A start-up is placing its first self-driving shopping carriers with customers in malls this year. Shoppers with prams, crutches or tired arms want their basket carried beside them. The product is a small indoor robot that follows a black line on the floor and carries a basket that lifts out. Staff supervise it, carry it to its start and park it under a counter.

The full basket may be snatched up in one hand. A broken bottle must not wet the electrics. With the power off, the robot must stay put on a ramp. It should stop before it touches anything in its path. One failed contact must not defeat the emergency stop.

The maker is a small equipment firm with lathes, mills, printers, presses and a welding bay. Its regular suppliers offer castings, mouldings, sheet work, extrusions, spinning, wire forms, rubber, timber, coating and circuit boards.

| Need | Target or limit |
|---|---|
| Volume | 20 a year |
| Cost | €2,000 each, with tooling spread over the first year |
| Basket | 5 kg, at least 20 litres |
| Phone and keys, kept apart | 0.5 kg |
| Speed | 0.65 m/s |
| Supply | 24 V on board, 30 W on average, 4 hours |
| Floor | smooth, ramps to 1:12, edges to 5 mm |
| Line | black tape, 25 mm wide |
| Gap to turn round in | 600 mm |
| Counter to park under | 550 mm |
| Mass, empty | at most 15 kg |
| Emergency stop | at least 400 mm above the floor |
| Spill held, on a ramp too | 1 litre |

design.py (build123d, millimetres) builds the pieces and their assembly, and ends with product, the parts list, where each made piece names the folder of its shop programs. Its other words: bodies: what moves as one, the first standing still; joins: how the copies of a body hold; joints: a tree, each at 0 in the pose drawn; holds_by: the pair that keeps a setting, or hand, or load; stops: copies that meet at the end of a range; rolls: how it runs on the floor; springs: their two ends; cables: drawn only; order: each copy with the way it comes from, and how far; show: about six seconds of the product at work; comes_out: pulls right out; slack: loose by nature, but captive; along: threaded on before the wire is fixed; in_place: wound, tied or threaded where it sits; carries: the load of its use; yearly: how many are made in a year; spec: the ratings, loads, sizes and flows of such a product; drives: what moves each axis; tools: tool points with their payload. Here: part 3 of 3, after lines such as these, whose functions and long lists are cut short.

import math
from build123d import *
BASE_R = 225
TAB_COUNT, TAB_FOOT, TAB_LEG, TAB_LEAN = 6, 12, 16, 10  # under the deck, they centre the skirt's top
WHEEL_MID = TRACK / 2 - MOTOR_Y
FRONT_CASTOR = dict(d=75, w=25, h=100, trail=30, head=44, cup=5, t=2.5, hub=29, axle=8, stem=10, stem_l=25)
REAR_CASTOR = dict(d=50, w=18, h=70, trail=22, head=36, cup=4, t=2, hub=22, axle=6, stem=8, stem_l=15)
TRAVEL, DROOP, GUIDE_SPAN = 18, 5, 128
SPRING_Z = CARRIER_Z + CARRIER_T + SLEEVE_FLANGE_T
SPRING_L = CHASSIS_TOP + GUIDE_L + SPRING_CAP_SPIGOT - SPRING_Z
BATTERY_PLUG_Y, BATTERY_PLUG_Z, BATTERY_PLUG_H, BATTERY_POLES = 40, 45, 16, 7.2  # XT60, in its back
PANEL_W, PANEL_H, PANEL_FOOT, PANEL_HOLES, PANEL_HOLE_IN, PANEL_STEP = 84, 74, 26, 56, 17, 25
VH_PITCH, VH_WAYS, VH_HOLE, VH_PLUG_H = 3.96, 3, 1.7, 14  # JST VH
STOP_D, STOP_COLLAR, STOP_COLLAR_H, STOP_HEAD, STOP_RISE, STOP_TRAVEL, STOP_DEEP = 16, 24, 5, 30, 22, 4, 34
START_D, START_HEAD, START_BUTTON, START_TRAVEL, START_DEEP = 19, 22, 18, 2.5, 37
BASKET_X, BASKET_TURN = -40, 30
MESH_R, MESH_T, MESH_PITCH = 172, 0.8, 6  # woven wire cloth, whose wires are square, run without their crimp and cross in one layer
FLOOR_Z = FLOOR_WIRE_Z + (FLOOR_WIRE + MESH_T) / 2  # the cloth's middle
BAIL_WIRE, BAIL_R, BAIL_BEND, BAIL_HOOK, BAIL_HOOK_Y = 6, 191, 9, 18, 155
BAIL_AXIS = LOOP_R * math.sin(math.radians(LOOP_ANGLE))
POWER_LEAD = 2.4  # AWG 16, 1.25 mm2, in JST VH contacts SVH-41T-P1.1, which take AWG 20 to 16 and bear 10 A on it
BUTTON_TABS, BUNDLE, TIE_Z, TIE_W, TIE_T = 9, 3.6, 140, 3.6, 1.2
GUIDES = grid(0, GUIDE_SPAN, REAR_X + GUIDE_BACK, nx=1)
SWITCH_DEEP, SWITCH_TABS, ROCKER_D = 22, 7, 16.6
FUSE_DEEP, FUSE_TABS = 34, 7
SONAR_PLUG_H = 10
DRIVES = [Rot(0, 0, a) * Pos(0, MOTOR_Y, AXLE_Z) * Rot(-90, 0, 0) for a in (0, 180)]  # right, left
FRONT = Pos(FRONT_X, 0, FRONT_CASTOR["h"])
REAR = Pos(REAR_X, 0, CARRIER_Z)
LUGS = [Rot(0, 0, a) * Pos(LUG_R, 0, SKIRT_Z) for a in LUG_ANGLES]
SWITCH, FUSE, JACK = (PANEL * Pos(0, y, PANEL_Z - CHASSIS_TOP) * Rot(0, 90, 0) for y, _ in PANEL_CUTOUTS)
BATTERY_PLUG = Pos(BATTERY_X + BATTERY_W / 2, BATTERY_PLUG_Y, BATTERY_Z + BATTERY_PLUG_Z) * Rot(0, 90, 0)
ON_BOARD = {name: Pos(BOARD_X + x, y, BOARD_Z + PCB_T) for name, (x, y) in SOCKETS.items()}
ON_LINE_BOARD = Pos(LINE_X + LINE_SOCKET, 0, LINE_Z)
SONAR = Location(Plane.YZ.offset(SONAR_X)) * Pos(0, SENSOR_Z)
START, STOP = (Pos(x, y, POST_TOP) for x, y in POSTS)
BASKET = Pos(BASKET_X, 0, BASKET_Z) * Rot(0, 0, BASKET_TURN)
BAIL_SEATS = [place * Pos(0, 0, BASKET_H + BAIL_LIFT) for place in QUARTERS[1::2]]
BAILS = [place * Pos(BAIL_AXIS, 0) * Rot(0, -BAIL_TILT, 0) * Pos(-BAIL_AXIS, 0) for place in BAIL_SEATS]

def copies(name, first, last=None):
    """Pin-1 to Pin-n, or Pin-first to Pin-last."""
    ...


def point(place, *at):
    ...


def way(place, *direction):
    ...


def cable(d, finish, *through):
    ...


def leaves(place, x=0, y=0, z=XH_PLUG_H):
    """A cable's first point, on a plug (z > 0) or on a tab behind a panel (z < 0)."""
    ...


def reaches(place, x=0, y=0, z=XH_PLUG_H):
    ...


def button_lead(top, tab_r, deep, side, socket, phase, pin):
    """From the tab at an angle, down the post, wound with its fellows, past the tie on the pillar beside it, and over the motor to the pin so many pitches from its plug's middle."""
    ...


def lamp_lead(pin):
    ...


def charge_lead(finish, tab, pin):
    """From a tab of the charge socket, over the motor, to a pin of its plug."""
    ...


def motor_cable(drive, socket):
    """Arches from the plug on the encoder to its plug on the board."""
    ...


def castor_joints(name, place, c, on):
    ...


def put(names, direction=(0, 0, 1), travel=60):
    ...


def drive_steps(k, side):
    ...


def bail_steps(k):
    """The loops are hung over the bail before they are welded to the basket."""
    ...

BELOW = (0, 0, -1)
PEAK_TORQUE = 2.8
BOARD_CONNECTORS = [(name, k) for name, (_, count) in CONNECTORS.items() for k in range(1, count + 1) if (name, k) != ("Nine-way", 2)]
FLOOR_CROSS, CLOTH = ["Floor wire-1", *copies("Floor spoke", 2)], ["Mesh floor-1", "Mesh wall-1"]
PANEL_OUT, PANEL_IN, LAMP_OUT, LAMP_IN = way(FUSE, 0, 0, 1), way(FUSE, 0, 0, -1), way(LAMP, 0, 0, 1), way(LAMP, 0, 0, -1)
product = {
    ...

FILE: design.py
    "joins": [
        # skirt, deck and post frame: TIG, dressed flush and powder coated afterwards
        *[[c, "Skirt-1", "weld"] for c in copies("Lug", 4)],
        *[[c, "Deck-1", "weld"] for c in copies("Skirt tab", TAB_COUNT)],
        *[[f"Post foot-{k}", f"Post-{k}", "weld"] for k in (1, 2)],
        *[[strip, c, "weld"] for strip in ("Rim-1", "Tray wall-1", "Crossbar-1") for c in copies("Post", 2)],
        *[["Tray floor-1", wall, "weld"] for wall in ("Tray wall-1", "Crossbar-1")],
        # basket, electropolished afterwards: its frame is TIG welded
        *[[c, "Basket band-1", "weld"] for c in [*FLOOR_CROSS, *copies("Stay", 4)]],
        *[[c, "Floor wire-1", "weld"] for c in copies("Floor spoke", 2)],
        *[[c, "Top ring-1", "weld"] for c in [*copies("Stay", 4), *copies("Loop", 4)]],
        *[[c, "Seam strip-1", "weld"] for c in ["Cover band-1", *copies("Hoop", 2)]],
        # the cloth lies lapped in every joint, and is resistance seam welded; cover band and seam strip are welded through it, to the band and a stay
        *[[c, band, "weld"] for c in CLOTH for band in ("Basket band-1", "Cover band-1")],
        *[["Mesh floor-1", c, "weld"] for c in FLOOR_CROSS],
        *[["Mesh wall-1", c, "weld"] for c in ["Top ring-1", "Seam strip-1", *copies("Hoop", 2), *copies("Stay", 4), *copies("Loop", 4)]],
        *[[f"Grip-{k}", f"Bail-{k}", "crimp"] for k in (1, 2)],
        *[[c, "Pan-1", "weld"] for c in copies("Pan peg", 2)],  # by capacitor discharge, which leaves the pan tight
        ["Pan-1", "Deck-1", "rests"],
        *[[c, "Deck-1", "press"] for c in copies("Deck stud", 6)],
        *[[c, "Battery cradle-1", "press"] for c in copies("Cradle stud", 2)],
        *[[c, "Service panel-1", "press"] for c in copies("Bracket nut", 2)],
        *[[c, "Castor bridge-1", "press"] for c in copies("Bridge nut", 4)],
        *[[c, "Chassis-1", "press"] for c in copies("Hood nut", 2) + copies("Lug nut", 4)],
        *[[c, "Sensor housing-1", "press"] for c in copies("Insert", 2)],  # melted in with a hot tip
        *[[c, "Castor carrier-1", "press"] for c in copies("Guide sleeve", 2)],
        *[[f"Guide bush-{k + end}", f"Guide sleeve-{k}", "press"] for k in (1, 2) for end in (0, 2)],
        *[[f"Dowel-{k}", f"Motor block-{(k + 1) // 2}", "press"] for k in range(1, 5)],
        *[[f"Bearing inner ring-{k}", f"Hub-{k}", "press"] for k in (1, 2)],
        *[[f"Circlip-{k}", f"Hub-{k}", "snap"] for k in (1, 2)],
        *[[c, "Deck-1", "snap"] for c in copies("Grommet", 2)],
        ["Main switch-1", "Service panel-1", "snap"],
        *[[c, "Control board-1", "solder"] for c in ["Power socket-1", *[f"{name} socket-{k}" for name, k in BOARD_CONNECTORS]]],
        ["Nine-way socket-2", "Line sensor board-1", "solder"],
        *[[c, held, "tie"] for c in copies("Battery strap", 2) for held in ("Battery-1", "Castor bridge-1")],
        *[[f"Cable tie-{k}", f"Pillar-{n}", "tie"] for k, n in enumerate((3, 4, 2), 1)],
    ],
    "joints": [
        *[{"name": f"{name} wheel", "type": "hinge", "on": "base", "moves": f"{name} wheel", "at": point(place, 0, 0, WHEEL_MID), "axis": [0, -1, 0]} for name, place in zip(("right", "left"), DRIVES)],
        *castor_joints("front", FRONT, FRONT_CASTOR, "base"),
        {"name": "rear suspension", "type": "slide", "on": "base", "moves": "carrier", "at": point(REAR, 0, 0, 0), "axis": [0, 0, 1], "range": [-DROOP, TRAVEL]},
        *castor_joints("rear", REAR, REAR_CASTOR, "carrier"),
        # The basket stands loose in the pan, turned any way, and lifts right out
        {"name": "basket", "type": "slide", "on": "base", "moves": "basket", "at": point(BASKET, 0, 0, 0), "axis": [0, 0, 1], "range": [0, 120], "comes_out": True, "holds_by": "hand"},
        *[{"name": f"{name} bail", "type": "hinge", "on": "basket", "moves": f"{name} bail", "at": point(place, BAIL_AXIS, 0, 0), "axis": way(place, 0, -1, 0), "range": [0, 176],
           "slack": True, "holds_by": "hand"} for name, place in zip(("right", "left"), BAILS)],
        # The stop button latches, and a twist lets it go; the start button's own spring returns it
        {"name": "stop button", "type": "slide", "on": "base", "moves": "stop button", "at": point(STOP, 0, 0, STOP_RISE), "axis": [0, 0, -1], "range": [0, STOP_TRAVEL], "holds_by": ["Stop button-1", "Stop switch-1"]},
        {"name": "start button", "type": "slide", "on": "base", "moves": "start button", "at": point(START, 0, 0, 2), "axis": [0, 0, -1], "range": [0, START_TRAVEL], "holds_by": ["Start button-1", "Start switch-1"]},
        {"name": "main switch", "type": "hinge", "on": "base", "moves": "rocker", "at": point(SWITCH, 0, 0, 0), "axis": way(SWITCH, 0, -1, 0), "range": [0, 20], "holds_by": ["Main switch rocker-1", "Main switch-1"]},
    ],
    "stops": [
        {"joint": "rear suspension", "at": -DROOP, "between": ["Guide sleeve-1", "Guide pin-1"]},
        {"joint": "rear suspension", "at": TRAVEL, "between": ["Guide sleeve-1", "Spring cap-1"]},
    ],
    "springs": [{"copy": f"Spring-{k}", "from": ["carrier", [x, y, SPRING_Z]], "to": ["base", [x, y, SPRING_Z + SPRING_L]]} for k, (x, y) in enumerate(GUIDES, 1)],
    "rolls": {"along": [-1, 0, 0], "wheels": [["right wheel", "Tyre-1"], ["left wheel", "Tyre-2"], ["front castor", "Front castor wheel-1"], ["rear castor", "Rear castor wheel-1"]]},
    # The bridges limit each motor to 2.9 A, which is 2.8 N m; 1.6 A gives the rated 1.5 N m; 100 rpm is 0.65 m/s.
    # Fully loaded, speeding up at 0.5 m/s2 on a 1:12 ramp asks 0.9 N m of each wheel.
    # The brakes close without current, and hold 2.5 N m at each wheel; the loaded robot asks 0.46 N m on that ramp.
    # The controller reads both motors' currents, and takes off what gear friction and speeding up the empty robot ask. It stops, until the start button is pressed,
    # when for 0.1 s the wheels push with over 22 N (0.7 N m each), or with 15 N more than just before, or when an encoder shows its wheel held back.
    # Climbing that ramp fully loaded takes 18 N; at a friction of 0.5 the empty robot's tyres slip against an obstacle at 29 N (0.92 N m each).
    "drives": [{"joint": f"{name} wheel", "by": [f"Motor-{k}", f"Motor shaft-{k}"], "rated": 1.5, "peak": PEAK_TORQUE, "speed": 600, "brake": True} for k, name in ((1, "right"), (2, "left"))],
    "tools": [{"on": "Mesh floor-1", "at": point(BASKET, 0, 0, FLOOR_Z + MESH_T / 2), "payload_kg": 5}],
    "carries": [{"on": ["Mesh floor-1"], "newtons": 50}, {"on": ["Tray floor-1"], "newtons": 5}],

    # Rails   24 V, 10 A fuse: battery > fuse holder > main switch > J1 of the control board.
    #         24 V motor rail, 6 A peak: from J1 through relays K2 and K1 in series; each coil runs through its own NC contact of the stop button (J4).
    #         K2 closes alone for the check of the brakes' line, and opens again; K1 then closes and fills the rail through 100 ohm, then K2; the controller reads the rail, and so finds a welded contact at each start.
    #         When K1 drops, it lays the brake resistor across this rail.
    #         24 V, 1 A fuse F1: stop button, relay coils, brakes, lamp and converter U3. 5 V, 1 A: U3, which feeds the controller A1. 3.3 V, 0.3 A: regulator U4.
    #         Charging, 29.2 V 2 A: charge socket > J9 > blocking diode > 3 A fuse F2 > J1 > fuse holder, ahead of the main switch; the socket's pin is dead without a charger.
    #         The socket's own contact carries the return of both relay coils, so that the robot can't start with a plug in.
    # Loads   right and left motor, 2.9 A peak each: bridges U1 and U2 (DRV8871), with their encoders on 3.3 V and their brakes, eight cores from J2 and J3.
    #         Their currents: shunts R23 and R24, amplifiers U5 and U6, converter U7.
    #         Brakes: 24 V, 0.1 A each, through a second contact on K1 and on K2, in series, and switched by Q5; stop button, main switch and the pack's cut-out each close them.
    #         At each start the controller reads their line ahead of Q5: it must be dead with K2 alone closed, and then with K1 alone.
    #         Line sensor board: 3.3 V, SPI and the emitters' switch, nine cores from J5. Status lamp: 24 V, switched by Q2, its own two leads from J6.
    #         Ultrasonic sensor: 3.3 V, four cores from J7. Start button: an input, two leads from J8. Stop button: two channels, four leads from J4.
    "cables": [
        cable(POWER_LEAD, "red plastic", leaves(BATTERY_PLUG, -BATTERY_POLES / 2, z=BATTERY_PLUG_H), ((50, 68, 150), (0.9, 0.35, -0.15)), ((112, 106, 112), (0.4, 0.35, -0.85)), reaches(FUSE, -FUSE_TABS / 2, z=-FUSE_DEEP)),
        cable(POWER_LEAD, "red plastic", leaves(FUSE, FUSE_TABS / 2, -1.4, -FUSE_DEEP), (point(FUSE, FUSE_TABS / 2, -PANEL_STEP / 2, -FUSE_DEEP - 14), way(FUSE, 0, -1, 0)), reaches(SWITCH, SWITCH_TABS / 2, z=-SWITCH_DEEP)),
        cable(POWER_LEAD, "red plastic", leaves(FUSE, FUSE_TABS / 2, 1.4, -FUSE_DEEP), ((90, 96, 88), (-0.9, -0.4, 0.1)), ((20, 81, 100), (-1, -0.15, 0.05)),
              ((-22, 76, 99), (-0.95, 0, -0.3)), reaches(ON_BOARD["power"], y=-VH_PITCH, z=VH_PLUG_H)),
        cable(POWER_LEAD, "red plastic", leaves(SWITCH, -SWITCH_TABS / 2, z=-SWITCH_DEEP), ((125, 92, 104), (-0.9, -0.3, 0.3)), ((40, 88, 112), (-1, -0.05, 0)),
              ((-20, 85, 104), (-0.9, -0.05, -0.35)), reaches(ON_BOARD["power"], y=VH_PITCH, z=VH_PLUG_H)),
        cable(POWER_LEAD, "black plastic", leaves(BATTERY_PLUG, BATTERY_POLES / 2, z=BATTERY_PLUG_H), ((-50, 62, 130), (0.5, 0.6, -0.6)), reaches(ON_BOARD["power"], z=VH_PLUG_H)),
        *[charge_lead(*lead) for lead in (("red plastic", 0, 1), ("black plastic", 1, 0), ("yellow plastic", -1, -1))],
        motor_cable(DRIVES[0], "right"),
        motor_cable(DRIVES[1], "left"),
        *[button_lead(START, BUTTON_TABS / 2, START_DEEP, 1, "start", phase, pin) for phase, pin in ((0, -0.5), (180, 0.5))],
        *[button_lead(STOP, BUTTON_TABS / math.sqrt(2), STOP_DEEP, -1, "stop", phase, pin) for phase, pin in ((45, 2), (135, 1), (315, -1), (225, -2))],
        cable(4.5, "grey rubber", leaves(ON_LINE_BOARD), (point(ON_LINE_BOARD, 0, -18, 33), (0, -1, 0)), (point(ON_LINE_BOARD, 0, -100, 33), (0, -1, 0)), (point(ON_LINE_BOARD, -4, -124, 57), (-0.2, 0, 1)),
              (point(ON_BOARD["line"], 6, -26, 36), (-0.25, 1, 0)), reaches(ON_BOARD["line"])),
        cable(3.5, "grey rubber", leaves(SONAR, z=SONAR_PLUG_H), ((-112, 8, 188), (1, 0.1, 0)), ((-90, 13, 166), (0, 0.1, -1)), (point(ON_BOARD["sonar"], 0, 0, 30), (0, 0, -1)), reaches(ON_BOARD["sonar"])),
        *[lamp_lead(pin) for pin in (-1, 1)],
    ],
    "order": [
        {"put": ["Chassis-1"]},
        put(copies("Hood nut", 2) + copies("Lug nut", 4), travel=10),
        drive_steps(1, 1),
        drive_steps(2, -1),
        put("@drive 1", travel=120),
        put("@drive 2", travel=120),
        put(copies("Chassis screw", 4), BELOW, 20),
        {"group": "front castor", "steps": [
            {"put": ["Castor bridge-1"]},
            put(copies("Bridge nut", 4), travel=10),
            {"group": "cradle", "steps": [{"put": ["Battery cradle-1"]}, put(copies("Cradle stud", 2), travel=15)]},
            put("@cradle", travel=20),
            put(copies("Cradle nut", 2), BELOW, 15),
            put(["Front castor head-1", "Front castor fork-1", "Front castor wheel-1"], BELOW, 40),
            put("Castor washer-1", travel=30),
            put("Front castor nut-1", travel=30)]},
        put(copies("Guide pin", 2), travel=20),
        put(copies("Chassis screw", 5, 6), BELOW, 20),  # tightened once the carrier has lined the pins up
        {"group": "rear castor", "steps": [
            {"put": ["Castor carrier-1"]},
            put(copies("Guide sleeve", 2), travel=30),
            put(copies("Guide bush", 2), BELOW, 15),
            put(copies("Guide bush", 3, 4), travel=15),
            put(["Rear castor head-1", "Rear castor fork-1", "Rear castor wheel-1"], BELOW, 25),
            put("Rear castor nut-1", travel=15)]},
        put("@rear castor", travel=140),
        put(copies("Spring", 2), travel=55),
        put(copies("Spring cap", 2), travel=15),
        put(copies("Spring cap screw", 2), travel=20),
        put(copies("Standoff", 6), travel=20),
        put(copies("Board screw", 6), BELOW, 15),
        {"group": "line sensor", "steps": [{"put": ["Line sensor board-1"]}, put(["Nine-way socket-2", "Nine-way plug-2"], travel=15)]},
        put("Sensor hood-1", BELOW, 20),
        put("@line sensor", BELOW, 30),
        put(copies("Hood screw", 2), BELOW, 35),
        # Each plug comes on its cable, and is pushed in from the side once the deck is on
        {"group": "controller", "steps": [
            {"put": ["Control board-1"]},
            put(["Power socket-1", "Power plug-1"], travel=15),
            *[put([f"{name} socket-{k}", f"{name} plug-{k}"], travel=15) for name, k in BOARD_CONNECTORS]]},
        put("@controller", travel=50),
        put(copies("Board screw", 7, 12), travel=20),
        put("@front castor", travel=60),
        put(copies("Bridge screw", 4), BELOW, 20),
        {"group": "service panel", "steps": [
            {"put": ["Service panel-1"]},
            put(copies("Bracket nut", 2), travel=10),
            put(["Main switch-1", "Main switch rocker-1"], PANEL_OUT, 30),
            put(["Fuse holder-1", "Charge socket-1"], PANEL_OUT, 40),
            put(copies("Panel nut", 2), PANEL_IN, 40)]},
        put("@service panel", travel=60),
        put(copies("Bracket screw", 2), BELOW, 15),
        put(["Battery-1", "Battery plug-1"], travel=60),
        {"put": copies("Battery strap", 2), "in_place": "threaded"},
        {"group": "frame", "steps": [
            {"put": ["Tray floor-1"]},
            put("Tray wall-1", travel=30),
            put("Crossbar-1", travel=30),
            put(copies("Post", 2), travel=200),
            put(copies("Post foot", 2), BELOW, 25),
            put("Rim-1", BELOW, 50)]},
        {"group": "start", "steps": [{"put": ["Start cap-1"]}, put(["Start switch-1", "Start button-1"], travel=45), put("Start switch nut-1", BELOW, 45)]},
        {"group": "stop", "steps": [{"put": ["Stop cap-1"]}, put(["Stop switch-1", "Stop button-1"], travel=20), put("Stop switch nut-1", BELOW, 20), put("Stop contacts-1", BELOW, 15)]},
        {"group": "obstacle sensor", "steps": [
            {"put": ["Sensor housing-1"]},
            put(copies("Insert", 2), travel=12),
            put("Ultrasonic sensor-1", (1, 0, 0), 35),
            put(copies("Sensor screw", 4), (1, 0, 0), 25)]},
        {"group": "top", "steps": [
            {"put": ["Deck-1"]},
            put(copies("Skirt tab", TAB_COUNT), BELOW, 15),
            put(copies("Deck stud", 6), travel=15),
            put(copies("Grommet", 2), BELOW, 15),
            put("@frame", travel=30),
            put(copies("Post screw", 4), BELOW, 20),
            put("@start", travel=45),
            put("@stop", travel=45),
            put(copies("Cap screw", 2), (1, 0, 0), 12),
            put("@obstacle sensor", BELOW, 20),
            put(copies("Housing screw", 2), travel=15),
            put(copies("Pillar", 6), BELOW, 15)]},
        put("@top", travel=120),
        put(copies("Chassis screw", 7, 12), BELOW, 20),
        {"put": copies("Cable tie", 3), "in_place": "tied"},  # the lamp's is drawn tight once the skirt is half raised
        {"group": "skirt", "steps": [
            {"put": ["Skirt-1"]},
            *[put(f"Lug-{k}", way(place, -1, 0, 0), 30) for k, place in enumerate(LUGS, 1)],
            put("Status lamp-1", LAMP_OUT, 25),
            put("Lamp nut-1", LAMP_IN, 25)]},
        put("@skirt", BELOW, 210),
        put(copies("Lug screw", 4), BELOW, 15),
        {"group": "pan", "steps": [{"put": ["Pan-1"]}, put(copies("Pan peg", 2), BELOW, 15)]},
        put("@pan", travel=260),
        bail_steps(1),
        bail_steps(2),
        {"group": "basket", "steps": [
            {"put": ["Basket band-1"]},
            *[put(c, travel=20) for c in FLOOR_CROSS],
            put("Mesh floor-1", travel=35),
            put(copies("Stay", 4), travel=20),
            put("Top ring-1", travel=20),
            put("Mesh wall-1", travel=270),
            put("Seam strip-1", way(BASKET, -1, 0, 0), 20),
            put("Cover band-1", travel=270),
            put("Hoop-1", travel=140),
            put("Hoop-2", travel=20),
            *[{"put": [f"@bail {k}"], "path": [way(place, 22, 0, 0), [0, 0, 50]]} for k, place in enumerate(BAIL_SEATS, 1)]]},
        put("@basket", travel=270),
    ],
    "show": [
        {"move": {"start button": START_TRAVEL}, "seconds": 0.3},
        {"move": {"start button": 0}, "seconds": 0.2},
        {"move": {"roll": 300, "front swivel": 15, "rear swivel": -15}, "seconds": 0.9},
        {"move": {"roll": 600, "front swivel": -15, "rear swivel": 15}, "seconds": 0.8},
        {"move": {"roll": 900, "front swivel": 0, "rear swivel": 0}, "seconds": 0.9},
        {"move": {"stop button": STOP_TRAVEL}, "seconds": 0.3},
        {"move": {"right bail": 114, "left bail": 114}, "seconds": 1},
        {"move": {"basket": 120}, "seconds": 1},
    ],
    "spec": {"size": [BASE_R - BASKET_X + BAIL_R + BAIL_WIRE / 2, 2 * BASE_R, 480], "grams": 12600, "volts": 24, "watts": 30, "run_hours": 4,
             "loads": [{"joint": f"{name} wheel", "newton_metres": PEAK_TORQUE} for name in ("right", "left")]},
}
